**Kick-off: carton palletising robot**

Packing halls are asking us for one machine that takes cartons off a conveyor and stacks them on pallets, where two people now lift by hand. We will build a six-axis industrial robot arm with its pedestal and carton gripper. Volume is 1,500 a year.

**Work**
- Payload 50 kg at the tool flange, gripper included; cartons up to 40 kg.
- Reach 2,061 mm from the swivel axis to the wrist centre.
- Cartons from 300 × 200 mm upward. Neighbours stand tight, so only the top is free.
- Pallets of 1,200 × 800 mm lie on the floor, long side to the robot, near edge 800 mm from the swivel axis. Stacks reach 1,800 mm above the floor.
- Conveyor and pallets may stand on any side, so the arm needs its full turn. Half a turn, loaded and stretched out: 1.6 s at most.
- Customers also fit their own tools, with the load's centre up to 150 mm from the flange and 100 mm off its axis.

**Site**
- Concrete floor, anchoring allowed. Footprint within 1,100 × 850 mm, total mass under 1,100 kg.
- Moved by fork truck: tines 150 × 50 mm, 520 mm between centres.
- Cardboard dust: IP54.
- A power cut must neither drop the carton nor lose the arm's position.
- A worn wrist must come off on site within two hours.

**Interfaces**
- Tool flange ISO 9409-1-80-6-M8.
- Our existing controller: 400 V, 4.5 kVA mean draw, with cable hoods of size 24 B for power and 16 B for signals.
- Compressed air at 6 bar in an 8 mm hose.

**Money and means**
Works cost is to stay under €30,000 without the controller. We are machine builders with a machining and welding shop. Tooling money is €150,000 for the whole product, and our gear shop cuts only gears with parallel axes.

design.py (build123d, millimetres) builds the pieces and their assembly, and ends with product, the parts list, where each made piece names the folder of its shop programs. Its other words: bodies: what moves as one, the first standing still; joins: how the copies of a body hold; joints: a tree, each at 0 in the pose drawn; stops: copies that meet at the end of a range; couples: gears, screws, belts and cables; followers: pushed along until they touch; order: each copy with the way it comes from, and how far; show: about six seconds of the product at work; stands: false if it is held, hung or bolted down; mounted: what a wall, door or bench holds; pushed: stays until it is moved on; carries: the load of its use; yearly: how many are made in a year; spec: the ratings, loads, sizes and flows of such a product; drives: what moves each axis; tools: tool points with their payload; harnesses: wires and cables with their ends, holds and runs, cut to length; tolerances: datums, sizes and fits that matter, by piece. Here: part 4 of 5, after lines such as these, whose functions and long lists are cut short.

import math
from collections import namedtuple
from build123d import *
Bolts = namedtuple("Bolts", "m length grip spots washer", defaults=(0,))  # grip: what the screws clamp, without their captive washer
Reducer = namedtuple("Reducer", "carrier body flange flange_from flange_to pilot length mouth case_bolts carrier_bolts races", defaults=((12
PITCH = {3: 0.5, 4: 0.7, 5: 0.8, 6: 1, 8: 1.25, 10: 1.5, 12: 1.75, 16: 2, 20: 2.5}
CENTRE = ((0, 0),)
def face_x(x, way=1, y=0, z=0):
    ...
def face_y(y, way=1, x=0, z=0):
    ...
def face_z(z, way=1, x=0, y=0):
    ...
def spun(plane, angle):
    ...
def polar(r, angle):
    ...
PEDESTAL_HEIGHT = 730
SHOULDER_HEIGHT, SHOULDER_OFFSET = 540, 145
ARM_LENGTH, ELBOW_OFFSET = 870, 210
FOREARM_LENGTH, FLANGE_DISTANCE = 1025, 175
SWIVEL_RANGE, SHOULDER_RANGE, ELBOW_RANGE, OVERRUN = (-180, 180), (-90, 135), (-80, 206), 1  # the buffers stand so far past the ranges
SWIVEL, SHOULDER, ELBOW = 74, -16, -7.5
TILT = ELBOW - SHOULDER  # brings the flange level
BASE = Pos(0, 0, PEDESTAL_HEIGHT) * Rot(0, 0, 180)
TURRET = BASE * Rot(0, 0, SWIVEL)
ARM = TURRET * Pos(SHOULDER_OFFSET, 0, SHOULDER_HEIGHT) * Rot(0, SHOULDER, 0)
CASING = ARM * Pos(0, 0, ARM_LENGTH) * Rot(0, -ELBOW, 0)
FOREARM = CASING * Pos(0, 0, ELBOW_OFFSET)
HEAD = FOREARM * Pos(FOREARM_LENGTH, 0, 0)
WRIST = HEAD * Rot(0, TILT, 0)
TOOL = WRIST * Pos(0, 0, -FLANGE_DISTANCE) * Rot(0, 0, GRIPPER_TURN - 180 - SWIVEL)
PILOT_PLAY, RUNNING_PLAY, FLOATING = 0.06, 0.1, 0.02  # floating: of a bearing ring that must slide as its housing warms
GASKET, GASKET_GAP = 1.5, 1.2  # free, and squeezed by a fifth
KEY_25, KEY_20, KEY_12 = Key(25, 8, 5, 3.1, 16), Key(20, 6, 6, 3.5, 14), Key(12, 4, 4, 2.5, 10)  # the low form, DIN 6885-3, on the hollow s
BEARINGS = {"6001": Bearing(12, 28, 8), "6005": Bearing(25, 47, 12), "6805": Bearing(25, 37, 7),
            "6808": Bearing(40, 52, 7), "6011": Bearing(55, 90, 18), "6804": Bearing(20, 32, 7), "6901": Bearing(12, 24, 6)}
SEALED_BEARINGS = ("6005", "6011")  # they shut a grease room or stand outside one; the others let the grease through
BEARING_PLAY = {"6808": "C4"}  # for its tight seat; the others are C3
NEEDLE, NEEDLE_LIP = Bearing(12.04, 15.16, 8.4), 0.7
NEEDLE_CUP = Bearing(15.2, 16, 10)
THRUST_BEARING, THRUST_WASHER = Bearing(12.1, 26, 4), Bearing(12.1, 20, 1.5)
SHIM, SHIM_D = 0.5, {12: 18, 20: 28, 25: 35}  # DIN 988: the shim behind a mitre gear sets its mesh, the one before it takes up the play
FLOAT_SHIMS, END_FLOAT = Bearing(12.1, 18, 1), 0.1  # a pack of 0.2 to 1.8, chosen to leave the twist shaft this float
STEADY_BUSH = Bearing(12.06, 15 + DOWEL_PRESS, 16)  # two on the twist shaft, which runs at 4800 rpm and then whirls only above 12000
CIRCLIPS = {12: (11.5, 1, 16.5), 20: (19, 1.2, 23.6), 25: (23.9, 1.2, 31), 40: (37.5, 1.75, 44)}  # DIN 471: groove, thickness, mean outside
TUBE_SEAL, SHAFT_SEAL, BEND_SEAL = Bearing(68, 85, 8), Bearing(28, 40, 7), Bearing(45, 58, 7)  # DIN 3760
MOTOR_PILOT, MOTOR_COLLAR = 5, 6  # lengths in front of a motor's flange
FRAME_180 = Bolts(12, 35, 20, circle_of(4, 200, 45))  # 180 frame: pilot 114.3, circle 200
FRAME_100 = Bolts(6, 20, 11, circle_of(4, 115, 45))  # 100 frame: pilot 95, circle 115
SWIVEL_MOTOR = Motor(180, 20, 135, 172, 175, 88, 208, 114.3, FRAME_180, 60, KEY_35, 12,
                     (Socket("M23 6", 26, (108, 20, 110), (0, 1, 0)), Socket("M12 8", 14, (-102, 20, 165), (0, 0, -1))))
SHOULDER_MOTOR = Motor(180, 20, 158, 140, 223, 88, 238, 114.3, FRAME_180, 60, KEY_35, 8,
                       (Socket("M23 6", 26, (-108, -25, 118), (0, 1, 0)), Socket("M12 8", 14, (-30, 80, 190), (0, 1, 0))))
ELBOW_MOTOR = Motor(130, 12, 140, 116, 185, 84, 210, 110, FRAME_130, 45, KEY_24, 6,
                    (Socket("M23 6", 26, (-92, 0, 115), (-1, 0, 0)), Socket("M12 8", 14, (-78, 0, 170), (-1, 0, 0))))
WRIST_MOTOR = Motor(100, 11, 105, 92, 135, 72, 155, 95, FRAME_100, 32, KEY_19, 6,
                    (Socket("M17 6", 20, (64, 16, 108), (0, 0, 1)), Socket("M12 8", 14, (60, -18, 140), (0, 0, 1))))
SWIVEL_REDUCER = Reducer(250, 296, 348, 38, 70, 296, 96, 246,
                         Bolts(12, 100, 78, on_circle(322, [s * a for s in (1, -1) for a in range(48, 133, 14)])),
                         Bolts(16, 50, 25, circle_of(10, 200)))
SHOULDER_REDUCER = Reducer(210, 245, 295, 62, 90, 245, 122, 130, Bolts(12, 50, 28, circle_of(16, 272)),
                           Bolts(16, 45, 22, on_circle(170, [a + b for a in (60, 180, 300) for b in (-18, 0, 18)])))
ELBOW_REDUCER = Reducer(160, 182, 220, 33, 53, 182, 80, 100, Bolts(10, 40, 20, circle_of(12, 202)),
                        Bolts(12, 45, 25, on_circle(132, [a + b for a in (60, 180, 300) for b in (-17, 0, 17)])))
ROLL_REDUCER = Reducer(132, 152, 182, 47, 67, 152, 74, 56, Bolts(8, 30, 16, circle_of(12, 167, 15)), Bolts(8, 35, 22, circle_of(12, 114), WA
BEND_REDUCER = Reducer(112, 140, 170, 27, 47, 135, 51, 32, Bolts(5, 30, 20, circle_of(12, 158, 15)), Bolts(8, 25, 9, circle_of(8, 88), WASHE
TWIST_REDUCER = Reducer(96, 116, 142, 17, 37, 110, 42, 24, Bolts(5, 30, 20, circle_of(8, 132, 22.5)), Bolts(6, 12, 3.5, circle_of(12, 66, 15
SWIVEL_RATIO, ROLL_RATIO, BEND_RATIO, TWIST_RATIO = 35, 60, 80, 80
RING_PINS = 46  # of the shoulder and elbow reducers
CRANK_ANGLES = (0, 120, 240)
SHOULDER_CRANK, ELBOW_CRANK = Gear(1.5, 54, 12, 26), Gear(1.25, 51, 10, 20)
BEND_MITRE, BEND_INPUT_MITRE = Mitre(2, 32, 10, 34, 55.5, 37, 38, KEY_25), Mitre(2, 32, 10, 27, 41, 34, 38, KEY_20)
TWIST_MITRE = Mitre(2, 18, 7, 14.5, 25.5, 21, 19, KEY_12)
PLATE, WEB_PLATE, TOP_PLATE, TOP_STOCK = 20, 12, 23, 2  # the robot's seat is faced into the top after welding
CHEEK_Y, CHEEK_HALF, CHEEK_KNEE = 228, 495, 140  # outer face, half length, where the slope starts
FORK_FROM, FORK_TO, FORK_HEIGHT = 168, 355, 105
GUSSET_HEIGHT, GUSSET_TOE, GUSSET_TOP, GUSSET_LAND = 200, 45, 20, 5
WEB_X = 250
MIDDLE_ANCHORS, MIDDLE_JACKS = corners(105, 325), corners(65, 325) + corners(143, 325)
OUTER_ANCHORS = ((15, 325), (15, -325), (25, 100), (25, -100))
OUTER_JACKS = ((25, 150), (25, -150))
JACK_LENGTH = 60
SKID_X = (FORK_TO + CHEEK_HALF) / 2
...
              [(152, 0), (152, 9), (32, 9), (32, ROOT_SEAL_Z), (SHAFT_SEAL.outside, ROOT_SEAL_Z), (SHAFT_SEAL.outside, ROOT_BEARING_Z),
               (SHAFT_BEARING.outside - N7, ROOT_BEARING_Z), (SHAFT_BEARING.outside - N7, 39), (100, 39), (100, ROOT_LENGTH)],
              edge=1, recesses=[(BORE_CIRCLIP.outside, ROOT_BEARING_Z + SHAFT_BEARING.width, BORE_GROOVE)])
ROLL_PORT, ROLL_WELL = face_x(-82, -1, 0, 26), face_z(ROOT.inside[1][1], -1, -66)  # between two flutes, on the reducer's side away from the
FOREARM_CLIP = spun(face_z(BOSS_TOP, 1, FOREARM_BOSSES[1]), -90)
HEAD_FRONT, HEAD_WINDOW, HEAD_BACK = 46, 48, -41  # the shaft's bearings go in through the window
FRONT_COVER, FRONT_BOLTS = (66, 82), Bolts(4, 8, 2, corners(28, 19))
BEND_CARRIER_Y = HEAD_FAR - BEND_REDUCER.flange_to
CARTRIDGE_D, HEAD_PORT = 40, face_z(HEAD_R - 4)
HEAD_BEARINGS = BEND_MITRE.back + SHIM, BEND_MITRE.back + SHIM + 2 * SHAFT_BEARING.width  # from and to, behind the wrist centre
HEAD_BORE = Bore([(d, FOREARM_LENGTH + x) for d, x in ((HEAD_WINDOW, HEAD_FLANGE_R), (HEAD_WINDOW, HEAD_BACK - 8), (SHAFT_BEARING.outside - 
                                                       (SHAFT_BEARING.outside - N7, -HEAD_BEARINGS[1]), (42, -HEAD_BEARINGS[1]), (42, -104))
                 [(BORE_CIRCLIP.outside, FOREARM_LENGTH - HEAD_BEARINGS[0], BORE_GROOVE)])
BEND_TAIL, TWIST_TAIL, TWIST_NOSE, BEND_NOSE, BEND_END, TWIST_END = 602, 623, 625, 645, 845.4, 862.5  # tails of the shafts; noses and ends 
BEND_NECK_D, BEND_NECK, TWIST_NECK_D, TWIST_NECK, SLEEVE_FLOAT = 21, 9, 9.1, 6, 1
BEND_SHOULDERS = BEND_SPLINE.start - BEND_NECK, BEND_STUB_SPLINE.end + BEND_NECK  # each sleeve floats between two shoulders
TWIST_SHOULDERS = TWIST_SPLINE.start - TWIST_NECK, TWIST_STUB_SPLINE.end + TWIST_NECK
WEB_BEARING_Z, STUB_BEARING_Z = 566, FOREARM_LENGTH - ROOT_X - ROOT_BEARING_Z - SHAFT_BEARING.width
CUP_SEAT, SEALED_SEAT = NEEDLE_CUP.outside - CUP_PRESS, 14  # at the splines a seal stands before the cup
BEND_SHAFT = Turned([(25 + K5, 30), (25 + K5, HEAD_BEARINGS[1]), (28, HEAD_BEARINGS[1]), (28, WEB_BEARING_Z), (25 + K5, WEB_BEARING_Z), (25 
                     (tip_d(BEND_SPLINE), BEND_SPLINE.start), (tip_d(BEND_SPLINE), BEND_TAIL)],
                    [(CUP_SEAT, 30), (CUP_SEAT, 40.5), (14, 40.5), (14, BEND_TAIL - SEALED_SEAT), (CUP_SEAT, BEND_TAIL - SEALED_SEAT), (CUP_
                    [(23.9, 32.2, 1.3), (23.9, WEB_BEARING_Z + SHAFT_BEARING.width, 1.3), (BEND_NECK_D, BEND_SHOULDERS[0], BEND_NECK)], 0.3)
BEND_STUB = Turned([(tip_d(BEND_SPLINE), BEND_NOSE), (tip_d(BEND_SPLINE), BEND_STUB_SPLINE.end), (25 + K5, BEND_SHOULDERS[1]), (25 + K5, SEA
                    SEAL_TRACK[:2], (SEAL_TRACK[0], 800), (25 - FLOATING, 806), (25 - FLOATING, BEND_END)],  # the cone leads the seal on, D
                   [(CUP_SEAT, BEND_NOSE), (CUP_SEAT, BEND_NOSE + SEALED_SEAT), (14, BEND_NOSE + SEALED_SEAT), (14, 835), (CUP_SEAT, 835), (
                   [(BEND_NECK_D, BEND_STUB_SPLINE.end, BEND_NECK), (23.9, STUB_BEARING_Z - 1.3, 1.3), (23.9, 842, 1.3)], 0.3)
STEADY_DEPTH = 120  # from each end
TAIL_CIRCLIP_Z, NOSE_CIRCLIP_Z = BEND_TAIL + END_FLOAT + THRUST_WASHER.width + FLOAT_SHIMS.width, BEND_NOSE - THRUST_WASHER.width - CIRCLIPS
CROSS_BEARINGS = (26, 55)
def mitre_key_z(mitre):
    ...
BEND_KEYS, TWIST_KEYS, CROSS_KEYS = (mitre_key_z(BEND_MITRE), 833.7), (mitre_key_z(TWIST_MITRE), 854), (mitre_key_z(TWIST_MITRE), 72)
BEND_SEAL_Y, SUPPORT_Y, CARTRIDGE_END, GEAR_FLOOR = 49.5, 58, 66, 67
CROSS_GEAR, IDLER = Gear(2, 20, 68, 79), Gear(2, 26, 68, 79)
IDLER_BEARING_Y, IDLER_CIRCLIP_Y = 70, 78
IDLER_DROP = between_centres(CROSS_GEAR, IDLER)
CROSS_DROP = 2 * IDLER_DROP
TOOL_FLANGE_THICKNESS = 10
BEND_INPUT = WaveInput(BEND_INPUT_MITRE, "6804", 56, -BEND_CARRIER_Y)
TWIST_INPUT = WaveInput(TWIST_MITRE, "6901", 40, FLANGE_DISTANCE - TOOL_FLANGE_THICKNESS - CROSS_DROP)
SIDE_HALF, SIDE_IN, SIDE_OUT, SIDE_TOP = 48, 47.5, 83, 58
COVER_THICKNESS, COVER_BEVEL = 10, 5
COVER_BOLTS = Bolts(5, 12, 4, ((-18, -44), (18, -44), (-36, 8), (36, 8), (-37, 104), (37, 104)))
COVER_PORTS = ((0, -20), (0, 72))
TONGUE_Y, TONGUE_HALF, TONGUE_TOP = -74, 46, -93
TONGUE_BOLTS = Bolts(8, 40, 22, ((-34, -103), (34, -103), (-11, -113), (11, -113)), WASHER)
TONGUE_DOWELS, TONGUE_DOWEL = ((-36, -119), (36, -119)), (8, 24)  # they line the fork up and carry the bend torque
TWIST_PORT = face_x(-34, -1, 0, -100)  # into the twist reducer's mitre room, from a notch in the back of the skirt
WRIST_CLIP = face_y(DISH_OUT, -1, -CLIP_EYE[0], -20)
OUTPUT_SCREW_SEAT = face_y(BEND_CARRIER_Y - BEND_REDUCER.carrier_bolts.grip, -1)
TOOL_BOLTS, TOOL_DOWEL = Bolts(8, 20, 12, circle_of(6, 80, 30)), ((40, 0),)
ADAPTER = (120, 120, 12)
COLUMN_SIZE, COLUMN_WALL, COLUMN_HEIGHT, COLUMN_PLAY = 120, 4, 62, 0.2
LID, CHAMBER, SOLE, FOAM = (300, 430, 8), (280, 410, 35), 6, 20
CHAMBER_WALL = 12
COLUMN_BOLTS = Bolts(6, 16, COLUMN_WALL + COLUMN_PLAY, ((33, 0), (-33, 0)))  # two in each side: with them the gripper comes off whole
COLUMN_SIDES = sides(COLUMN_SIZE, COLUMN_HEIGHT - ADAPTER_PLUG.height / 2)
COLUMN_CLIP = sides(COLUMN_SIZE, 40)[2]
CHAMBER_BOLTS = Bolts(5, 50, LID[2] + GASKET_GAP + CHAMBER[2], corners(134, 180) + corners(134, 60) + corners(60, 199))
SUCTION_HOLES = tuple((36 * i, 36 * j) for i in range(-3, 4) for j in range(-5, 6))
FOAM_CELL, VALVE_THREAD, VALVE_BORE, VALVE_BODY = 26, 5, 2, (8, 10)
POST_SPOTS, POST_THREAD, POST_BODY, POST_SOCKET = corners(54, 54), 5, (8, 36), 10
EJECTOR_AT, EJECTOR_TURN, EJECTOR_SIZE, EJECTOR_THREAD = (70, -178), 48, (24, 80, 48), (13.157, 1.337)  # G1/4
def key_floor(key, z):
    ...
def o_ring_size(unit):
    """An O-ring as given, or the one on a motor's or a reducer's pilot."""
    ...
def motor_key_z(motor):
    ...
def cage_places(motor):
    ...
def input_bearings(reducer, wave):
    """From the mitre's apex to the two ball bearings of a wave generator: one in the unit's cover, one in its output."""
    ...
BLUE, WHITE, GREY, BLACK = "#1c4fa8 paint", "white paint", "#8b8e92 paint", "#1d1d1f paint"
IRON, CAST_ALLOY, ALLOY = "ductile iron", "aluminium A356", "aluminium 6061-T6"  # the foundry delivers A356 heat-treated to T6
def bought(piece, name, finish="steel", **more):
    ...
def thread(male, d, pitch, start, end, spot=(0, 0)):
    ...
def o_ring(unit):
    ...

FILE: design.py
bought("Coupler nut", "lock nut M12x1 for a feed-through", "chrome", material="brass C360", threads=[thread(False, 12, 1, 0, 4)])
bought("Panel socket", "heavy-duty connector, bulkhead housing size 16 B with a crimp insert of 40 x 10 A", GREY, grams=260)
bought("Cable hood", "heavy-duty connector hood size 16 B, side entry, with inserts and gland", GREY, grams=340)
for piece, sizes in (("Bulkhead union", "8"), ("Reducing union", "8 and 6")):
    bought(piece, f"push-in bulkhead union for {sizes} mm hose, M14x1", "chrome", material="brass C360", threads=[thread(True, 14, 1, 0, -UNION_TAIL)])
bought("Bulkhead nut", "lock nut M14x1 for a bulkhead union", "chrome", material="brass C360", threads=[thread(False, 14, 1, 0, 4)])
bought("Vacuum ejector", "compact vacuum ejector 24 V 3 W, 100 l/min and -85 kPa at 5 bar, with normally open suction valve, blow-off valve, non-return valve, "
       "vacuum switch and silencer; G1/4 suction port, push-in inlet, M12 plug", "black plastic", grams=220, threads=[thread(True, *EJECTOR_THREAD, 0, -LID[2])])
bought("Check valve", "vacuum ball check valve M5 with strainer and coated thread; shuts at 1.5 l/min, and then passes 0.05 l/min", "aluminium", material=ALLOY, grams=2,
       threads=[thread(True, VALVE_THREAD, PITCH[VALVE_THREAD], 0, 1 - SOLE)])
bought("Chamber spacer", f"hexagon spacer M{POST_THREAD} x {POST_BODY[1]}, male and female, aluminium", "aluminium", material=ALLOY,
       threads=[thread(True, POST_THREAD, PITCH[POST_THREAD], 0, -SOLE), thread(False, POST_THREAD, PITCH[POST_THREAD], POST_BODY[1], POST_BODY[1] - POST_SOCKET)])
bought("Tool dowel", "ISO2338 8x18")
for piece, size in (("Tongue dowel", TONGUE_DOWEL), ("Foot dowel", FOOT_DOWEL)):
    bought(piece, "ISO2338 {}x{}".format(*size))

# ---------------------------------------------------------------- where each copy sits, in the order of assembly
# Liquid gasket seals the reducers' output faces and the wrist's two covers; its film has no thickness here

places, bodies, joins, joints, couples = {}, {"base": []}, [], [], []
OVER = Rot(180, 0, 0)
UP, DOWN = (0, 0, 1), (0, 0, -1)


def on(frame, plane):
    return frame * plane.location


def lifted(frame, z, turn=0):
    return frame * Pos(0, 0, z) * Rot(0, 0, turn)


def point(frame, *at):
    return [round(v, 4) for v in (frame * Pos(*at)).position]


def way(frame, direction):
    return [round(v, 7) for v in (frame * Pos(*direction)).position - frame.position]


def fit(piece, body, *frames):
    """Places copies of a piece on a body, and gives their names."""
    there = places.setdefault(piece, [])
    names = [f"{piece}-{len(there) + k + 1}" for k in range(len(frames))]
    there += frames
    bodies.setdefault(body, []).extend(names)
    return names


def first(copies):
    return {"put": copies}


def put(copies, frame, direction, travel):
    return {"put": copies, "from": way(frame, direction), "travel": travel}


def led(copies, frame, *moves):
    return {"put": copies, "path": [way(frame, move) for move in moves]}


def group(name, steps, frame=None, direction=UP, travel=0):
    return [{"group": name, "steps": steps}, put([f"@{name}"], frame, direction, travel) if frame else first([f"@{name}"])]


def joined(copies, other, how="press"):
    joins.extend([copy, other[0], how] for copy in copies)
    return copies


def screws(body, seat, bolts):
    """Cap screws with their heads on the seat, set with threadlocker. Class 12.9; in and on aluminium they are tightened as 8.8."""
    size = f"M{bolts.m}x{bolts.length}"
    if bolts.washer:
        piece = bought(f"Washer screw {size}", f"socket cap screw {size} with captive hardened washer, ISO 10644", "zinc steel", material="bolt steel 23MnB4",
                       threads=[thread(True, bolts.m, PITCH[bolts.m], 0, bolts.washer - bolts.length)])
    else:
        piece = bought(f"Screw {size}", f"ISO4762 {size}", "zinc steel")
    return put(fit(piece, body, *[seat * Pos(u, v) for u, v in bolts.spots]), seat, UP, bolts.length + 5)


def buffers(piece, body, frame, faces):
    return [put(fit(piece, body, on(frame, face)), on(frame, face), UP, 15) for face in faces]


def one_by_one(step):
    return [{**step, "put": [copy]} for copy in step["put"]]


def from_aside(step, frame, spots):
    """Copies that lie under an overhang come in toward the frame's axis first."""
    return [led([copy], frame, (0, 0, step["travel"]), (2 * u, 2 * v, 0)) for copy, (u, v) in zip(step["put"], spots)]


def plugs(body, seat, spots):
    return put(fit("Grease plug", body, *[seat * Pos(u, v) for u, v in spots]), seat, UP, 15)


def key_in(body, frame, key, z, owner):
    piece = bought(f"Key {key.w}x{key.length}", f"parallel key DIN 6885 A {key.w}x{key.h}x{key.length}", material="steel C45")
    seat = on(frame, key_floor(key, z))
    return put(joined(fit(piece, body, seat), owner), seat, UP, key.h)


def circlip(body, frame, d, z):
    piece = bought(f"Circlip {d}", f"circlip DIN 471 {d}", "blackened steel", material="spring steel", flexible=True)
    return fit(piece, body, lifted(frame, z))


def bearing(name, frame, inner_body, shaft_copy, outer_body, housing_copy):
    """Each ring is pressed onto its copy; without one it floats on its seat."""
    unit, rings = f"deep groove ball bearing {name}{'-2RS' * (name in SEALED_BEARINGS)} {BEARING_PLAY.get(name, 'C3')}", []
    for side, body, seat in (("Inner", inner_body, shaft_copy), ("Outer", outer_body, housing_copy)):
        copy = fit(bought(f"{side} ring {name}", unit), body, frame)
        rings += joined(copy, seat) if seat else copy
    return rings


def sealed(body, frame, unit):
    return put(fit(o_ring(unit), body, lifted(frame, o_ring_size(unit)[1])), frame, UP if isinstance(unit, Reducer) else DOWN, 70)


def gasket_on(piece, body, face):
    return put(fit(piece, body, lifted(face, (GASKET_GAP - GASKET) / 2)), face, UP, 10)


def hinge(name, parent, body, frame, direction=UP, **more):
    joints.append({"name": name, "type": "hinge", "on": parent, "moves": body, "at": point(frame, 0, 0, 0), "axis": way(frame, direction), **more})


def geared(body, parent, frame, drive, ratio, follower, driver, direction=UP, **more):
    """A body that spins on its parent and follows another joint."""
    hinge(body, parent, body, frame, direction)
    couples.append({"follows": body, "drive": drive, "ratio": ratio, "between": [follower[0], driver[0]], **more})


def meshing(gear, turn, bearing_angle, mate):
    """How the mate is turned, which stands at that angle from a gear that is turned so."""
    return bearing_angle + 180 + (180 + (bearing_angle - turn) * gear.teeth) / mate.teeth


def motor_steps(axis, kind, motor, body, seat, pinion_frame, pinion, screw, screw_at, cages=()):
    """A motor gets its key, pinion and O-ring on the bench; pinion_frame looks out along its shaft from the collar."""
    rotor_body, rotor_frame = f"{axis} rotor", lifted(pinion_frame, -MOTOR_COLLAR) * OVER
    rotor = fit(f"{kind} rotor", rotor_body, rotor_frame)
    unit = fit(f"{kind} motor", body, seat) + rotor
    for z, cage_body in zip(cage_places(motor), cages):
        unit += fit("Motor ball cage", cage_body, lifted(seat, z))
    steps = [first(unit), sealed(body, seat, motor), key_in(rotor_body, rotor_frame, motor.key, motor_key_z(motor), rotor), put(pinion, pinion_frame, UP, 70)]
    if motor is WRIST_MOTOR:
        steps.append(put(fit("End washer", rotor_body, lifted(pinion_frame, screw_at - END_WASHER_RIM)), pinion_frame, UP, 10))
    return steps + [screws(rotor_body, lifted(pinion_frame, screw_at), Bolts(motor.tap, screw, 0, CENTRE))]


def saddle(piece, clamp, body, seat, hold, cover=0):
    """A clamp's lower half. Its cap and screws wait in closing until the harness is laid."""
    axis = lifted(seat, clamp.centre)
    copy, cap, bolts = fit(piece, body, axis), fit(f"Clamp cap {clamp.bore}", body, axis), screws(body, lifted(seat, clamp.bolts.grip + cover), clamp.bolts)
    holds[hold] = {"by": copy[0], "at": point(axis, 0, 0, 0), "along": way(seat, (0, 1, 0)), "after": cap[0]}
    closing[hold] = [put(cap, seat, UP, 20), bolts]
    return put(copy, seat, UP, 30)


def clip_steps(body, seat, hold):
    copy = fit("Hose clip", body, seat)
    holds[hold] = {"by": copy[0], "at": point(seat, *CLIP_EYE), "along": way(seat, (0, 1, 0))}
    return [put(copy, seat, UP, 20), screws(body, lifted(seat, CLIP_BOLT.grip), CLIP_BOLT)]


def earth_steps(body, seat, lug):
    """A screw of its own presses an earth wire's ring lug and a serrated washer on bare metal; the wire leaves along x."""
    washer, screw = fit("Earth lock washer", body, seat), fit("Earth screw", body, lifted(seat, EARTH_BOLT.grip))
    lugs[lug] = {"on": screw[0], "by": "ring M5", "at": point(seat, 0, 0, EARTH_WASHER.width), "out": way(seat, (1, 0, 0)), "row": way(seat, UP), "after": screw[0]}
    return [put(washer, seat, UP, 10), put(screw, seat, UP, 15)]


def pedestal_steps():
    floor, both = Location(), (Location(), Rot(0, 0, 180))
    skid_frames = [floor, *[turn * Pos(SKID_X, 0) for turn in both]]
    skids = fit("Middle skid", "base", floor) + fit("Outer skid", "base", *skid_frames[1:])
    cheeks = fit("Pedestal cheek", "base", *[on(turn, face_y(PLATE - CHEEK_Y, -1)) for turn in both])
    webs = fit("Pedestal web", "base", *[on(turn, face_x(WEB_X)) for turn in both])
    walls = joined(fit("Pocket wall", "base", *[on(turn, face_x(FORK_FROM - GUSSET_LAND - WEB_PLATE)) for turn in both]), skids, "weld")
    top = fit("Pedestal top", "base", Pos(0, 0, PEDESTAL_HEIGHT - TOP_PLATE))
    gussets, outer = [], FORK_TO + GUSSET_LAND + PLATE / 2
    for side, cheek in zip((-1, 1), cheeks):  # MAG fillet welds
        joined(skids + webs + walls + top, [cheek], "weld")
        for x, skid in zip((0, outer, -outer), skids):
            gusset = fit("Gusset", "base", Plane((x - side * PLATE / 2, side * CHEEK_Y, PLATE), x_dir=(0, side, 0), z_dir=(side, 0, 0)).location)
            gussets += joined(joined(gusset, [cheek], "weld"), [skid], "weld")
    joined(webs, top, "weld")
    jacks = [frame * Pos(u, v, JACK_LENGTH) for frame, spots in zip(skid_frames, (MIDDLE_JACKS, OUTER_JACKS, OUTER_JACKS)) for u, v in spots]
    anchors = [frame * Pos(u, v) for frame, spots in zip(skid_frames, (MIDDLE_ANCHORS, OUTER_ANCHORS, OUTER_ANCHORS)) for u, v in spots]
    nuts = fit("Levelling nut", "base", *[lifted(jack, PLATE - JACK_LENGTH) for jack in jacks])
    dowels = joined(fit("Foot dowel", "base", *[BASE * Pos(x, y, FOOT_DOWEL_PROUD - FOOT_DOWEL[1]) for x, y in FOOT_DOWELS]), top)
    return [first(skids), *[put(copies, floor, UP, travel) for copies, travel in ((cheeks, 50), (walls, 700), (webs, 620), (gussets, 50), (top, 50))],
            *group("levelling screws", [first(fit("Levelling screw", "base", *jacks)), put(nuts, floor, DOWN, 45)], floor, UP, 30),
            put(fit("Floor anchor", "base", *anchors), floor, UP, 30), put(dowels, floor, UP, 30)]


def base_steps():
    deck, turning = lifted(BASE, DECK_SEAT), lifted(TURRET, DECK_SEAT)
    carrier, hollow = fit("Swivel reducer carrier", "base", deck), fit("Swivel reducer input", "centre gear", turning)
    gear_frame = lifted(TURRET, CENTRE_GEAR_Z)
    geared("centre gear", "turret", gear_frame, "swivel", SWIVEL_RATIO, hollow, carrier, unit=True)
    tube = lifted(BASE, TUBE_TOP - CABLE_TUBE.outside[-1][1])
    bench = [first(fit("Base", "base", BASE)), *group("cable tube", [first(fit("Cable tube", "base", tube)), sealed("base", tube, TUBE_O_RING)], BASE, UP, 70),
             put(carrier + hollow + fit("Swivel reducer case", "turret", turning), BASE, UP, 170), sealed("turret", turning, SWIVEL_REDUCER),
             screws("base", on(BASE, face_z(DECK_UNDER, -1)), SWIVEL_REDUCER.carrier_bolts), plugs("base", on(BASE, SWIVEL_PORT), CENTRE),
             put(fit("Centre gear", "centre gear", gear_frame), BASE, UP, 60), screws("centre gear", lifted(gear_frame, 12), CENTRE_BOLTS)]
    mouth, pivot = lifted(BASE, DECK_UNDER), BASE * Pos(LEVER_X, 0, LEVER_Z)
    bench += [put(fit("Bell mouth", "base", mouth), BASE, DOWN, 30), screws("base", on(mouth, MOUTH_SCREW_SEAT), MOUTH_BOLTS),
              *buffers("Large buffer", "base", BASE, SWIVEL_STOPS), put(fit("Stop lever", "stop lever", pivot), BASE, UP, 40),
              put(joined(fit("Lever pivot", "base", pivot), ["Base-1"]), BASE, UP, 60)]
    hinge("stop lever", "base", "stop lever", lifted(pivot, LEVER_THICKNESS / 2), range=[-LEVER_SWING, LEVER_SWING])
    return bench


def siting_steps(robot):
    """The robot is built and wired on a stand that leaves its base open underneath, and comes onto the pedestal whole."""
    feet = [BASE * Pos(u, v, FOOT_HEIGHT) for u, v in FOOT_BOLTS.spots]
    hoods = [joined(fit(hood, "base", lifted(places[socket][0], SOCKET_HEIGHT)), [f"{socket}-1"])[0]  # plugged in and held by locking levers
             for socket, hood in (("Power socket", "Power hood"), ("Panel socket", "Cable hood"))]
    washers, bolts = fit("Foot washer", "base", *feet), fit("Foot bolt", "base", *[lifted(foot, FOOT_WASHER.width) for foot in feet])
    return [*group("robot", robot, BASE, UP, 100), *[step for copies in (washers, bolts) for step in from_aside(put(copies, BASE, UP, 70), BASE, FOOT_BOLTS.spots)],
            put(hoods, PANEL_IN, UP, 30)]


def union_steps(piece, body, outside, sheet, nut="Bulkhead nut"):
    return [put(fit(piece, body, outside), outside, UP, 25), put(fit(nut, body, lifted(outside, -sheet) * OVER), outside, DOWN, 15)]


PANEL_IN = lifted(on(BASE, PANEL), GASKET_GAP)
PANEL_OUT = lifted(PANEL_IN, PANEL_SHEET)
BOARD = PANEL_IN * Pos(*BOARD_AT, -SPACER) * OVER


CELL_HOLDERS = [BOARD * Pos(0, y) * OVER for y in CELL_YS]


def board_steps():
    board = fit("Battery board", "base", BOARD)
    return [first(board), put(joined(fit("Cell holder", "base", *CELL_HOLDERS), board, "solder"), BOARD, DOWN, 10),
            put(fit("Holder screw", "base", *[BOARD * Pos(u, v, -HOLDER_FLOOR) * OVER for u, v in CELL_HOLES]), BOARD, DOWN, 25),
            put(fit("Holder nut", "base", *[BOARD * Pos(u, v, BOARD_THICKNESS) for u, v in CELL_HOLES]), BOARD, UP, 10)]


def battery_steps():
    face = PANEL_OUT * Pos(*BATTERY_AT)
    cover = fit("Battery cover", "base", lifted(face, GASKET_GAP))
    pad = joined(fit("Cell pad", "base", lifted(face, GASKET_GAP - CELL_PAD[2])), cover, "glue")
    cells = [joined(fit("Lithium cell", "base", on(holder, face_x(-CELL[1] / 2, 1, 0, CELL_AXIS))), [f"Cell holder-{k}"], "snap")[0] for k, holder in enumerate(CELL_HOLDERS, 1)]
    return [put(cells, face, UP, 25), gasket_on("Battery gasket", "base", face), *group("battery cover", [first(cover), put(pad, face, DOWN, 10)], face, UP, 20),
            screws("base", lifted(face, BATTERY_BOLTS.grip), BATTERY_BOLTS)]


def panel_steps():
    bench, earth = [first(fit("Connector plate", "base", PANEL_IN))], PANEL_IN * Pos(*EARTH_STUD) * Rot(0, 180, 0)
    for piece, sizes in (("Power socket", POWER), ("Panel socket", SIGNAL)):
        seat = PANEL_OUT * Pos(*sizes.at)
        bench += [put(fit(piece, "base", seat), seat, UP, 20), screws("base", lifted(seat, sizes.bolts.grip), sizes.bolts)]
    bench += [*union_steps("Bulkhead union", "base", PANEL_OUT * Pos(*AIR_INLET), PANEL_SHEET),
              *union_steps("Cable coupler", "base", PANEL_OUT * Pos(*TOOL_INLET), PANEL_SHEET, "Coupler nut"),
              put(fit("Board spacer", "base", *[BOARD * Pos(u, v, -SPACER) for u, v in BOARD_HOLES]), BOARD, UP, 10),
              *group("battery board", board_steps(), BOARD, UP, 30),
              put(fit("Board screw", "base", *[BOARD * Pos(u, v, BOARD_THICKNESS) for u, v in BOARD_HOLES]), BOARD, UP, 10),
              *earth_steps("base", earth, "plate")]
    hatch, beside = BASE * Pos(HATCH_X, 0, HATCH_TOP), ((0, 0, 3), (0, HATCH_WIDTH, 0))
    return [gasket_on("Connector gasket", "base", on(BASE, PANEL)), *group("connector plate", bench, PANEL_IN, UP, 40), screws("base", PANEL_OUT, PANEL_BOLTS),
            led(gasket_on("Hatch gasket", "base", hatch)["put"], hatch, *beside), led(fit("Hatch cover", "base", lifted(hatch, GASKET_GAP)), hatch, *beside),
            *one_by_one(screws("base", lifted(hatch, HATCH_BOLTS.grip), HATCH_BOLTS)), *battery_steps()]

def turret_steps():
    turret, seat = fit("Turret", "turret", TURRET), on(TURRET, SWIVEL_SEAT)
    seal = joined(fit("Tube seal", "turret", lifted(TURRET, GEAR_ROOM_TOP + 9) * OVER), turret)
    pin = joined(fit("Stop pin", "turret", TURRET * Pos(STOP_PIN_R, 0, LEVER_Z)), turret)
    steps = [*group("turret", [first(turret), put(seal, TURRET, DOWN, 80), put(pin, TURRET, DOWN, 60)], TURRET, UP, 100),
             screws("turret", lifted(TURRET, DISC_UNDER + SWIVEL_REDUCER.case_bolts.grip), SWIVEL_REDUCER.case_bolts),
             plugs("turret", lifted(TURRET, DISC_TOP - 4), TURRET_PORTS), plugs("turret", on(TURRET, SHOULDER_SEAT), SHOULDER_PORT),
             *buffers("Large buffer", "turret", TURRET, (STOP_FACE, REAR_STOP_FACE)),
             *[screws("turret", on(TURRET, face), BLANKING_SCREW) for face in (CROWN_SCREW, *NECK_SCREWS)]]
    for face in DOG_FACES:
        steps += [put(fit("Swivel dog", "turret", on(TURRET, face)), on(TURRET, face), UP, 20), screws("turret", on(TURRET, face.offset(DOG_BOLTS.grip)), DOG_BOLTS)]
    pinion_frame = lifted(seat, -MOTOR_COLLAR, meshing(CENTRE_GEAR, 0, 180, SWIVEL_PINION)) * OVER
    pinion = fit("Swivel pinion", "swivel rotor", pinion_frame)
    support = bearing("6011", lifted(pinion_frame, PINION_BEARING_Z - BEARINGS["6011"].width), "swivel rotor", pinion, "turret", None)
    geared("swivel rotor", "turret", seat, "centre gear", -CENTRE_GEAR.teeth / SWIVEL_PINION.teeth, pinion, ["Centre gear-1"])
    bench = motor_steps("swivel", "Swivel", SWIVEL_MOTOR, "turret", seat, pinion_frame, ["@swivel pinion"], 100, 130)
    bench.insert(3, {"group": "swivel pinion", "steps": [first(pinion), put(support, pinion_frame, DOWN, 110)]})
    return steps + [*group("swivel drive", bench, seat, UP, 200), screws("turret", lifted(seat, FRAME_180.grip), FRAME_180)]


def main_reducer(axis, reducer, crank, pinion_gear, carrier_frame, case_body, case_frame, sense):
    """The parts of the shoulder's or the elbow's reducer, whose carrier sits on the lower arm."""
    kind = axis.capitalize()
    case = fit(f"{kind} reducer case", case_body, case_frame)
    unit = case + fit(f"{kind} reducer carrier", "lower arm", carrier_frame)
    for k, angle in enumerate(CRANK_ANGLES, 1):
        frame = lifted(carrier_frame * Pos(*polar(between_centres(crank, pinion_gear), angle)), 0, meshing(pinion_gear, 0, angle, crank))
        unit += fit(f"{kind} reducer crank", f"{axis} crank {k}", frame)
        geared(f"{axis} crank {k}", "lower arm", lifted(frame, reducer.length / 2), axis, sense * RING_PINS, unit[-1:], unit[1:2] if axis == "shoulder" else case, unit=True)
    return unit


def main_motor(axis, motor, crank, pinion_gear, body, seat, arm_seat, screw):
    kind, frame = axis.capitalize(), lifted(arm_seat, -MOTOR_COLLAR) * OVER
    pinion = fit(f"{kind} pinion", f"{axis} rotor", frame)
    geared(f"{axis} rotor", body, seat, f"{axis} crank 1", -crank.teeth / pinion_gear.teeth - 1 / RING_PINS, pinion, [f"{kind} reducer crank-1"], planet=True)
    bench = motor_steps(axis, kind, motor, body, seat, frame, pinion, screw, pinion_gear.end)
    return [*group(f"{axis} drive", bench, seat, UP, 160), *one_by_one(screws(body, lifted(seat, motor.flange), motor.bolts))]


def shoulder_steps():
    case_frame = on(TURRET, face_y(SHOULDER_CARRIER_Y, 1, SHOULDER_OFFSET, SHOULDER_HEIGHT))
    unit = main_reducer("shoulder", SHOULDER_REDUCER, SHOULDER_CRANK, SHOULDER_PINION, on(ARM, face_y(SHOULDER_CARRIER_Y)), "turret", case_frame, -1)
    outside = on(ARM, face_y(SHOULDER_CARRIER_Y - SHOULDER_REDUCER.carrier_bolts.grip, -1))
    return [*group("shoulder reducer", [first(unit), sealed("turret", case_frame, SHOULDER_REDUCER)], case_frame, DOWN, 80),
            screws("turret", lifted(case_frame, SHOULDER_REDUCER.flange_from) * OVER, SHOULDER_REDUCER.case_bolts),
            put(fit("Lower arm", "lower arm", ARM), outside, UP, 120), screws("lower arm", outside, SHOULDER_REDUCER.carrier_bolts), plugs("lower arm", outside, CENTRE),
            *main_motor("shoulder", SHOULDER_MOTOR, SHOULDER_CRANK, SHOULDER_PINION, "turret", on(TURRET, SHOULDER_SEAT), on(ARM, face_y(0)), 100),
            screws("lower arm", on(ARM, ARM_SCREW), BLANKING_SCREW)]


def elbow_steps():
    case_frame, top = on(CASING, face_y(ELBOW_CARRIER_Y)), lifted(ARM, ARM_LENGTH)
    unit = main_reducer("elbow", ELBOW_REDUCER, ELBOW_CRANK, ELBOW_PINION, on(top, face_y(ELBOW_CARRIER_Y)), "elbow housing", case_frame, -1)
    outside = on(top, face_y(ELBOW_CARRIER_Y - ELBOW_REDUCER.carrier_bolts.grip, -1))
    bench = [first(unit), sealed("elbow housing", case_frame, ELBOW_REDUCER), put(fit("Elbow housing", "elbow housing", CASING), case_frame, UP, 100),
             screws("elbow housing", lifted(case_frame, ELBOW_REDUCER.flange_from) * OVER, ELBOW_REDUCER.case_bolts), *buffers("Stop buffer", "elbow housing", CASING, HORN_FACES)]
    return [*group("elbow housing", bench, case_frame, UP, 60), screws("lower arm", outside, ELBOW_REDUCER.carrier_bolts), plugs("lower arm", outside, CENTRE),
            screws("elbow housing", on(CASING, HORN_SCREW), BLANKING_SCREW), plugs("elbow housing", on(CASING, face_y(0)), ELBOW_PORT),
            *main_motor("elbow", ELBOW_MOTOR, ELBOW_CRANK, ELBOW_PINION, "elbow housing", on(CASING, face_y(0)), on(top, face_y(0)), 75)]


SHAFT_LINE = on(HEAD, spun(face_x(0, -1), 180))  # the long shafts, looking back from the wrist centre; their keys face the bend reducer's opening
HALF_TOOTH = 180 / TWIST_MITRE.teeth
UPPER_TURN = 180 + HALF_TOOTH - TILT
IDLER_TURN = meshing(CROSS_GEAR, UPPER_TURN, 90, IDLER)
LOWER_TURN = meshing(IDLER, IDLER_TURN, 90, CROSS_GEAR)


def mitre_steps(piece, mitre, body, frame, owner, *aside):
    """Shim, key, gear, shim and circlip onto a shaft's end. A gear that is larger than the wrist's window comes in from aside."""
    d, length = mitre.key.shaft, mitre.back - mitre.front + 5
    shim = bought(f"Shim {d}", f"shim ring DIN 988 {d} x {SHIM_D[d]}, chosen from 0.2 to 0.8", material="spring steel")
    behind, before = (put(fit(shim, body, lifted(frame, z)), frame, DOWN, length) for z in (mitre.back, mitre.front - SHIM))
    key = key_in(body, frame, mitre.key, mitre_key_z(mitre), owner)
    if aside:
        key = led(key["put"], frame, (mitre.key.h, 0, 0), (0, 0, -mitre.back), *aside)
    return [behind, key, led(fit(piece, body, frame), frame, (0, 0, -length), *aside), before, put(circlip(body, frame, d, mitre.front - SHIM - CIRCLIPS[d][1]), frame, DOWN, length)]


def cartridge_steps(body, parent, frame, housing):
    sleeve, axle = joined(fit("Mitre cartridge", parent, frame), housing), fit("Cross shaft", body, frame)
    inner, outer = (bearing("6001", lifted(frame, z), body, axle, parent, None) for z in CROSS_BEARINGS)
    return [first(axle), put(inner, frame, DOWN, 30), put(sleeve, frame, UP, 60), put(outer, frame, UP, 35), *mitre_steps("Twist mitre gear", TWIST_MITRE, body, frame, axle)]


def wave_reducer(axis, reducer, wave, gear, case_body, output_body, case_frame, output_frame, input_frame):
    kind, body = axis.capitalize(), f"{axis} input"
    generator = fit(f"{kind} reducer input", body, input_frame)
    unit = fit(f"{kind} reducer case", case_body, case_frame) + fit(f"{kind} reducer carrier", output_body, output_frame) + generator
    for z, housing in zip(input_bearings(reducer, wave), (case_body, output_body)):
        unit += fit(f"{kind} input inner ring", body, lifted(input_frame, z)) + fit(f"{kind} input outer ring", housing, lifted(input_frame, z))
    bench = [first(unit), sealed(case_body, case_frame, reducer), *mitre_steps(gear, wave.mitre, body, input_frame, generator)]
    return [*group(f"{axis} reducer", bench, case_frame, DOWN, 50), screws(case_body, lifted(case_frame, reducer.flange_from) * OVER, reducer.case_bolts)]


def along(x, direction=1):
    return on(FOREARM, face_x(x, direction))


LINE = along(ROLL_CARRIER_X)


def on_line(piece, body, z):
    return fit(piece, body, lifted(SHAFT_LINE, z))


def needle_bearing(z, tube):
    return joined(on_line("Needle cup", "bend shaft", z), tube) + on_line("Needle cage", "needle cages", z + NEEDLE_LIP + RUNNING_PLAY)


def roll_drive_steps():
    """Reducer, root and the two stubs with their gears. These stay in the elbow, and keep its grease room shut, when the wrist unit is off."""
    root, case, hollow = fit("Forearm root", "forearm", along(ROOT_X)), fit("Roll reducer case", "forearm", LINE), fit("Roll reducer input", "roll input", LINE)
    geared("roll input", "elbow housing", LINE, "roll", ROLL_RATIO, hollow, case, unit=True)
    tube, rod, gear = on_line("Bend stub", "bend shaft", 0), on_line("Twist stub", "twist shaft", 0), fit("Roll gear", "roll input", along(ROLL_GEAR_X))
    bench = [first(tube), put(needle_bearing(BEND_NOSE + SEALED_SEAT - NEEDLE_CUP.width, tube), LINE, UP, 20), put(needle_bearing(BEND_STUB.inside[-2][1], tube), LINE, DOWN, 15),
             put(joined(on_line("Needle seal", "bend shaft", BEND_NOSE + 0.5), tube), LINE, UP, 10),
             put(bearing("6005", lifted(SHAFT_LINE, STUB_BEARING_Z), "bend shaft", tube, "forearm", root), LINE, UP, 45),
             put(circlip("bend shaft", SHAFT_LINE, 25, STUB_BEARING_Z - CIRCLIPS[25][1]), LINE, UP, 30)]
    return [first(fit("Roll housing", "elbow housing", FOREARM)), put(case + hollow + fit("Roll reducer carrier", "elbow housing", LINE), LINE, UP, 125),
            screws("elbow housing", along(ROLL_CARRIER_X - ROLL_REDUCER.carrier_bolts.grip, -1), ROLL_REDUCER.carrier_bolts), sealed("forearm", LINE, ROLL_REDUCER),
            sealed("elbow housing", along(CASE_FRONT), CASE_O_RING),
            put(root, LINE, UP, 30), screws("forearm", along(ROOT_X + ROLL_REDUCER.case_bolts.grip), ROLL_REDUCER.case_bolts),
            plugs("forearm", on(along(ROOT_X), ROLL_PORT), CENTRE),
            put(joined(fit("Shaft seal", "forearm", along(ROOT_X + ROOT_SEAL_Z + SHAFT_SEAL.width, -1)), root), LINE, UP, 90), *group("bend stub", bench, LINE, UP, 240),
            put(fit("Bore circlip", "forearm", along(ROOT_X + ROOT.recesses[0][1])), LINE, UP, 60),
            put(gear, LINE, DOWN, 45), screws("roll input", along(ROLL_GEAR_X + 6, -1), ROLL_GEAR_BOLTS),
            put(bearing("6805", along(ROLL_GEAR_X), "bend shaft", None, "roll input", gear), LINE, DOWN, 35),
            key_in("bend shaft", SHAFT_LINE, KEY_25, BEND_KEYS[1], tube), put(fit("Bend gear", "bend shaft", lifted(along(BEND_GEAR_X), 0, 180)), LINE, DOWN, 30),
            put(circlip("bend shaft", along(BEND_GEAR_X, -1), 25, 0), LINE, DOWN, 10),
            put(rod, LINE, DOWN, 230), put(on_line("Thrust washer", "twist shaft", BEND_NOSE - THRUST_WASHER.width), LINE, UP, 35),
            put(circlip("twist shaft", SHAFT_LINE, 12, NOSE_CIRCLIP_Z), LINE, UP, 35), *float_steps(BEND_END), key_in("twist shaft", SHAFT_LINE, KEY_12, TWIST_KEYS[1], rod),
            put(fit("Twist gear", "twist shaft", lifted(along(TWIST_GEAR_X), 0, 180)), LINE, DOWN, 25), put(circlip("twist shaft", along(TWIST_GEAR_X, -1), 12, 0), LINE, DOWN, 10)]


def float_steps(tube_end):
    return [put(on_line(piece, "twist shaft", tube_end + END_FLOAT + z), LINE, DOWN, 30) for piece, z in (("Thrust washer", 0), ("Float shims", THRUST_WASHER.width))]


def forearm_steps():
    """The long shafts, with their bearings and mitre gears, go into the forearm on the bench."""
    forearm, tube, rod = fit("Forearm", "forearm", FOREARM), on_line("Bend shaft", "bend shaft", 0), on_line("Twist shaft", "twist shaft", 0)
    nose = BEND_SHAFT.outside[0][1]
    pair = [put(bearing("6005", lifted(SHAFT_LINE, HEAD_BEARINGS[1] - k * SHAFT_BEARING.width), "bend shaft", tube, "forearm", forearm), LINE, UP, 170) for k in (1, 2)]
    bench = [first(tube), put(joined(on_line("Steady bush", "bend shaft", nose + STEADY_DEPTH - STEADY_BUSH.width), tube), LINE, UP, STEADY_DEPTH),
             put(joined(on_line("Steady bush", "bend shaft", BEND_TAIL - STEADY_DEPTH), tube), LINE, DOWN, STEADY_DEPTH),
             put(needle_bearing(BEND_SHAFT.inside[1][1] - NEEDLE_CUP.width, tube), LINE, UP, 15), put(needle_bearing(BEND_TAIL - SEALED_SEAT, tube), LINE, DOWN, 20),
             put(joined(fit("Needle seal", "bend shaft", lifted(SHAFT_LINE, BEND_TAIL - 0.5) * OVER), tube), LINE, DOWN, 10)]
    return [first(forearm), *pair, put(fit("Bore circlip", "forearm", along(HEAD_BORE.recesses[0][1])), LINE, UP, 150), *group("bend shaft", bench, LINE, DOWN, 600),
            put(bearing("6005", lifted(SHAFT_LINE, WEB_BEARING_Z), "bend shaft", tube, "forearm", None), LINE, DOWN, 60),
            put(circlip("bend shaft", SHAFT_LINE, 25, WEB_BEARING_Z + SHAFT_BEARING.width), LINE, DOWN, 50),
            *mitre_steps("Bend mitre gear", BEND_MITRE, "bend shaft", SHAFT_LINE, tube, (90, 0, 0)),
            put(rod, LINE, UP, 720), put(on_line("Thrust bearing", "twist shaft", nose - THRUST_BEARING.width), LINE, UP, 80),
            *mitre_steps("Twist mitre gear", TWIST_MITRE, "twist shaft", SHAFT_LINE, rod),
            *float_steps(BEND_TAIL), put(circlip("twist shaft", SHAFT_LINE, 12, TAIL_CIRCLIP_Z), LINE, DOWN, 30)]


def wrist_steps():
    upper, idler_frame, lower = (on(WRIST, spun(face_y(0, 1, 0, -drop), turn)) for drop, turn in ((0, UPPER_TURN), (IDLER_DROP, IDLER_TURN), (CROSS_DROP, LOWER_TURN)))
    bend_input = on(HEAD, spun(face_y(0, -1), 180 + 180 / BEND_MITRE.teeth))
    twist_input = on(WRIST, spun(face_z(-CROSS_DROP, -1), HALF_TOOTH - LOWER_TURN))
    body, output = fit("Tilting body", "wrist", WRIST), TOOL_FLANGE_THICKNESS
    steps = [*group("upper cartridge", cartridge_steps("upper cross shaft", "forearm", upper, ["Forearm-1"]), upper, UP, 50),
             *wave_reducer("bend", BEND_REDUCER, BEND_INPUT, "Bend input gear", "forearm", "wrist", on(HEAD, face_y(BEND_CARRIER_Y)), on(WRIST, face_y(BEND_CARRIER_Y)), bend_input)]
    pin, idler = joined(fit("Idler pin", "wrist", idler_frame), body), fit("Idler gear", "idler", idler_frame)
    bench = [first(body), put(bearing("6808", lifted(upper, SUPPORT_Y), "forearm", None, "wrist", body), upper, DOWN, 30),
             put(joined(fit("Bend seal", "wrist", lifted(upper, BEND_SEAL_Y)), body), upper, DOWN, 20), plugs("wrist", on(WRIST, TWIST_PORT), CENTRE),
             put(pin, upper, UP, 40), *group("lower cartridge", cartridge_steps("lower cross shaft", "wrist", lower, body), lower, UP, 80),
             *wave_reducer("twist", TWIST_REDUCER, TWIST_INPUT, "Twist mitre gear", "wrist", "flange", lifted(WRIST, output - FLANGE_DISTANCE), lifted(TOOL, output), twist_input)]
    steps += [*group("tilting body", bench, upper, UP, 160),
              put(joined(fit("Tongue dowel", "wrist", *[on(WRIST, face_y(TONGUE_Y + TONGUE_DOWEL[1] / 2, -1, *spot)) for spot in TONGUE_DOWELS]), body), upper, DOWN, 20),
              put(fit("Wrist cheek", "wrist", WRIST), upper, DOWN, 50), screws("wrist", on(WRIST, OUTPUT_SCREW_SEAT), BEND_REDUCER.carrier_bolts),
              screws("wrist", on(WRIST, face_y(TONGUE_Y - TONGUE_BOLTS.grip, -1)), TONGUE_BOLTS),
              *group("idler", [first(idler), put(bearing("6001", lifted(idler_frame, IDLER_BEARING_Y), "wrist", None, "idler", idler), upper, UP, 15)], upper, UP, 25),
              put(circlip("wrist", idler_frame, 12, IDLER_CIRCLIP_Y), upper, UP, 12)]
    for k, (name, frame) in enumerate((("upper cross shaft", upper), ("lower cross shaft", lower)), 1):
        steps += [key_in(name, frame, KEY_12, CROSS_KEYS[1], [f"Cross shaft-{k}"]), put(fit("Cross gear", name, frame), frame, UP, 25),
                  put(circlip(name, frame, 12, CROSS_GEAR.end), frame, UP, 10)]
    cover, front = on(WRIST, face_y(SIDE_OUT)), on(HEAD, face_x(HEAD_FRONT))
    flange = fit("Tool flange", "flange", TOOL)  # it gets its dowel on the bench, with its back on the anvil, so the press loads no bearing
    dowel = joined(fit("Tool dowel", "flange", TOOL * Pos(*TOOL_DOWEL[0], -10)), flange)
    steps += [put(fit("Gear cover", "wrist", cover), cover, UP, 10), screws("wrist", lifted(cover, COVER_BOLTS.grip), COVER_BOLTS),
              plugs("wrist", lifted(cover, COVER_THICKNESS), COVER_PORTS), plugs("forearm", on(HEAD, HEAD_PORT), CENTRE),
              put(fit("Front cover", "forearm", front), front, UP, 50), screws("forearm", lifted(front, FRONT_BOLTS.grip), FRONT_BOLTS),
              *group("tool flange", [first(flange), put(dowel, TOOL, DOWN, 15)], TOOL, DOWN, 20), screws("flange", lifted(TOOL, 6.5) * OVER, TWIST_REDUCER.carrier_bolts)]

    geared("bend input", "forearm", lifted(bend_input, 55), "bend", -BEND_RATIO, ["Bend reducer input-1"], ["Bend reducer carrier-1"], unit=True)
    geared("bend shaft", "forearm", lifted(SHAFT_LINE, 60), "bend input", -1, ["Bend mitre gear-1"], ["Bend input gear-1"])
    geared("twist input", "wrist", lifted(twist_input, 35), "twist", -TWIST_RATIO, ["Twist reducer input-1"], ["Twist reducer carrier-1"], unit=True)
    geared("lower cross shaft", "wrist", lifted(lower, 42), "twist input", -1, ["Twist mitre gear-3"], ["Twist mitre gear-4"])
    geared("idler", "wrist", lifted(idler_frame, (IDLER_BEARING_Y + IDLER_CIRCLIP_Y) / 2), "lower cross shaft", -CROSS_GEAR.teeth / IDLER.teeth, idler, ["Cross gear-2"])
    geared("upper cross shaft", "wrist", lifted(upper, 42), "idler", -IDLER.teeth / CROSS_GEAR.teeth, ["Cross gear-1"], idler)
    geared("needle cages", "forearm", lifted(SHAFT_LINE, 33), "bend", 1, ["Twist mitre gear-1"], ["Twist mitre gear-2"])
    geared("twist shaft", "needle cages", lifted(SHAFT_LINE, 33), "upper cross shaft", -1, ["Twist mitre gear-1"], ["Twist mitre gear-2"])
    return steps


AIR_OUTLET_FRAME, CABLE_OUTLET_FRAME = (on(on(CASING, BRACKET_FACE), face_x(TAB_U, 1, v, OUTLET_HEIGHT)) for _, v in OUTLETS)


def wrist_motor_seat(axis):
    return on(CASING, spun(WRIST_SEATS[axis], WRIST_STAGES[axis][3]))


def upper_arm_steps():
    steps = [*group("roll drive", roll_drive_steps(), LINE, UP, 90), *one_by_one(screws("elbow housing", LINE, ROLL_HOUSING_BOLTS)),
             put(on_line("Twist sleeve", "twist shaft", TWIST_SHOULDERS[0] + SLEEVE_FLOAT / 2), LINE, UP, 30),  # both are packed with spline grease
             put(on_line("Bend sleeve", "bend shaft", BEND_SHOULDERS[0] + SLEEVE_FLOAT / 2), LINE, UP, 60),
             *group("wrist unit", forearm_steps() + wrist_steps(), LINE, UP, 50),
             *from_aside(screws("forearm", along(FOREARM_X + FOREARM_BOLTS.grip), FOREARM_BOLTS), LINE, FOREARM_BOLTS.spots)]
    # What turns each motor's gear, with its sense about the motor's axis: the axes that it passes, then its own shaft. The rotor turns by their sum.
    shares = {"roll": [("roll input", -1)], "bend": [("roll", -1), ("bend shaft", 1)], "twist": [("roll", -1), ("needle cages", 1), ("twist shaft", 1)]}
    for axis, (gear, pinion_gear, angle, _, screw) in WRIST_STAGES.items():
        seat, turn = wrist_motor_seat(axis), meshing(gear, 180 * (axis == "bend"), angle, pinion_gear)
        frame = on(FOREARM, spun(face_x(CASE_REAR + MOTOR_COLLAR, 1, *WRIST_MOTOR_AT[axis]), turn))
        pinion = fit(f"{axis.capitalize()} pinion", f"{axis} rotor", frame)
        cages = [f"{axis} motor cage {k}" for k in range(1, len(shares[axis]))]
        for parent, body, (drive, sense) in zip(["elbow housing", *cages], [*cages, f"{axis} rotor"], shares[axis]):
            geared(body, parent, lifted(seat, 15), drive, -sense * gear.teeth / pinion_gear.teeth, pinion, [f"{axis.capitalize()} gear-1"])
        bench = motor_steps(axis, "Wrist", WRIST_MOTOR, "elbow housing", seat, frame, pinion, screw, washer_seat(pinion_gear) + END_WASHER_RIM, cages + ["elbow housing"] * 2)
        steps += [*group(f"{axis} drive", bench, seat, UP, 90), screws("elbow housing", lifted(seat, FRAME_100.grip), FRAME_100)]
    side = on(CASING, BRACKET_FACE)
    bracket = [first(fit("Cable bracket", "elbow housing", side)), *union_steps("Reducing union", "elbow housing", AIR_OUTLET_FRAME, BRACKET_SHEET),
               *union_steps("Cable coupler", "elbow housing", CABLE_OUTLET_FRAME, BRACKET_SHEET, "Coupler nut")]
    return steps + [plugs("elbow housing", side, CASE_PORTS), *group("cable bracket", bracket, side, UP, 30), screws("elbow housing", lifted(side, BRACKET_SHEET), BRACKET_BOLTS),
                    *clip_steps("elbow housing", on(CASING, ELBOW_CLIP), "elbow clip"), *clip_steps("forearm", on(FOREARM, FOREARM_CLIP), "forearm clip"),
                    *clip_steps("wrist", on(WRIST, WRIST_CLIP), "wrist clip"),
                    put(fit("Cable stay", "elbow housing", lifted(CASING, TOP_CLAMP.origin.Z)), CASING, UP, 20)]


# Each harness is fed down the cable tube with its crimp contacts and board plugs first, so that no motor plug passes a bore.
# It is coiled through the base's open underside and laid in the open saddles; caps, guard and seal follow.

def turret_wiring_steps():
    return [saddle("Base clamp", BASE_CLAMP, "base", on(BASE, BASE_CLAMPS[1]), "turret base"),
            saddle("Turret clamp", TURRET_CLAMP, "turret", on(TURRET, TURRET_CLAMPS[1]), "turret left"), *closing["turret base"], *closing["turret left"]]

def arm_wiring_steps():
    saddles = [saddle("Low clamp", LOW_CLAMP, "base", on(BASE, BASE_CLAMPS[0]), "arm base"), saddle("Tall clamp", TALL_CLAMP, "turret", on(TURRET, TURRET_CLAMPS[0]), "turret right"),
               *[saddle("Low clamp", LOW_CLAMP, "lower arm", on(ARM, seat), hold, GUARD_SHEET) for seat, hold in zip(ARM_CLAMPS, ("arm low", "arm high"))],
               saddle("Low clamp", STAY_CLAMP, "elbow housing", on(CASING, TOP_CLAMP.offset(STAY_SHEET)), "elbow top"),
               saddle("Low clamp", LOW_CLAMP, "elbow housing", on(FOREARM, SIDE_CLAMP), "elbow side")]
    seat, guard = lifted(TURRET, COLLAR_TOP - 1 - HARNESS_SEAL[1]), on(ARM, ARM_CLAMPS[0]) * Pos(0, GUARD_SPOTS[0][1], LOW_CLAMP.bolts.grip + GUARD_SHEET) * OVER
    plug = joined(fit("Harness seal", "turret", seat), ["Turret-1"])
    for name, spot in SEAL_HOLES.items():
        holds[f"{name} seal"] = {"by": plug[0], "at": point(seat, *spot, HARNESS_SEAL[1] / 2), "along": list(UP), "after": plug[0]}
    caps, guard_screws = zip(closing["arm low"], closing["arm high"])
    return [*saddles, *closing["arm base"], put(plug, TURRET, UP, 20), *closing["turret right"], *earth_steps("lower arm", on(ARM, ARM_EARTH), "arm earth"),
            *caps, put(fit("Harness guard", "lower arm", guard), guard, DOWN, 40), *guard_screws,
            *closing["elbow side"], *closing["elbow top"], *earth_steps("elbow housing", on(CASING, ELBOW_EARTH), "elbow earth")]


LID_TOP = -ADAPTER[2] - COLUMN_HEIGHT
EJECTOR = lifted(TOOL * Pos(*EJECTOR_AT), LID_TOP, EJECTOR_TURN)


def gripper_steps():
    under_lid = LID_TOP - LID[2]
    chamber = lifted(TOOL, LID_TOP - CHAMBER_BOLTS.grip)
    sole = fit("Suction plate", "flange", lifted(chamber, -SOLE))
    valves = fit("Check valve", "flange", *[chamber * Pos(u, v) for u, v in SUCTION_HOLES])
    spacers = fit("Chamber spacer", "flange", *[chamber * Pos(u, v) for u, v in POST_SPOTS])  # set with thread sealant
    long_walls = fit("Long chamber wall", "flange", *[chamber * Pos(side * (CHAMBER[0] - CHAMBER_WALL) / 2, 0) * Rot(0, 0, 90) for side in (1, -1)])
    short_walls = fit("Short chamber wall", "flange", *[chamber * Pos(0, side * (CHAMBER[1] - CHAMBER_WALL) / 2) for side in (1, -1)])
    joined(long_walls + short_walls, sole, "glue")  # adhesive sealant, in the corners too
    foam = joined(fit("Suction foam", "flange", lifted(chamber, -SOLE - FOAM)), sole, "glue")
    lid, deck = fit("Gripper lid", "flange", lifted(TOOL, under_lid)), lifted(TOOL, LID_TOP)
    bench = [first(lid), put(joined(fit("Gripper column", "flange", deck), lid, "weld"), TOOL, UP, 20),  # TIG fillet weld
             *group("suction box", [first(sole), put(valves, TOOL, UP, 10), put(spacers, TOOL, UP, 10), put(long_walls, TOOL, UP, 20), put(short_walls, TOOL, UP, 50),
                                    put(foam, TOOL, DOWN, 20), gasket_on("Chamber gasket", "flange", lifted(chamber, CHAMBER[2]))], TOOL, DOWN, 30),
             *one_by_one(screws("flange", deck, CHAMBER_BOLTS)), put(fit("Vacuum ejector", "flange", EJECTOR), TOOL, UP, 15),
             *clip_steps("flange", on(deck, COLUMN_CLIP), "column clip")]
    return [put(fit("Gripper adapter", "flange", lifted(TOOL, -ADAPTER[2])), TOOL, DOWN, 20), screws("flange", lifted(TOOL, -ADAPTER[2]) * OVER, TOOL_BOLTS),
            *group("gripper", bench, TOOL, DOWN, 30), *[screws("flange", on(deck, side), COLUMN_BOLTS) for side in COLUMN_SIDES]]


holds, closing, lugs = {}, {}, {}
# The ranges are the controller's. Swivel, shoulder and elbow have a buffer behind each end.
hinge("swivel", "base", "turret", lifted(TURRET, DISC_UNDER), range=[end - SWIVEL for end in SWIVEL_RANGE])
hinge("shoulder", "turret", "lower arm", ARM * Pos(0, SHOULDER_LIP), (0, 1, 0), range=[end - SHOULDER for end in SHOULDER_RANGE])
hinge("elbow", "lower arm", "elbow housing", CASING * Pos(0, ELBOW_LIP), (0, -1, 0), range=[end - ELBOW for end in ELBOW_RANGE])
hinge("roll", "elbow housing", "forearm", FOREARM * Pos(ROOT_X, 0), (1, 0, 0), range=[-360, 360])
hinge("bend", "forearm", "wrist", HEAD, (0, -1, 0), range=[90 + TILT - 125, 90 + TILT + 125])
hinge("twist", "wrist", "flange", lifted(TOOL, 25), DOWN, range=[-360, 360])
order = [*pedestal_steps(),
         *siting_steps(base_steps() + turret_steps() + turret_wiring_steps() + shoulder_steps() + elbow_steps() + upper_arm_steps() + arm_wiring_steps() + panel_steps()),
         *gripper_steps()]
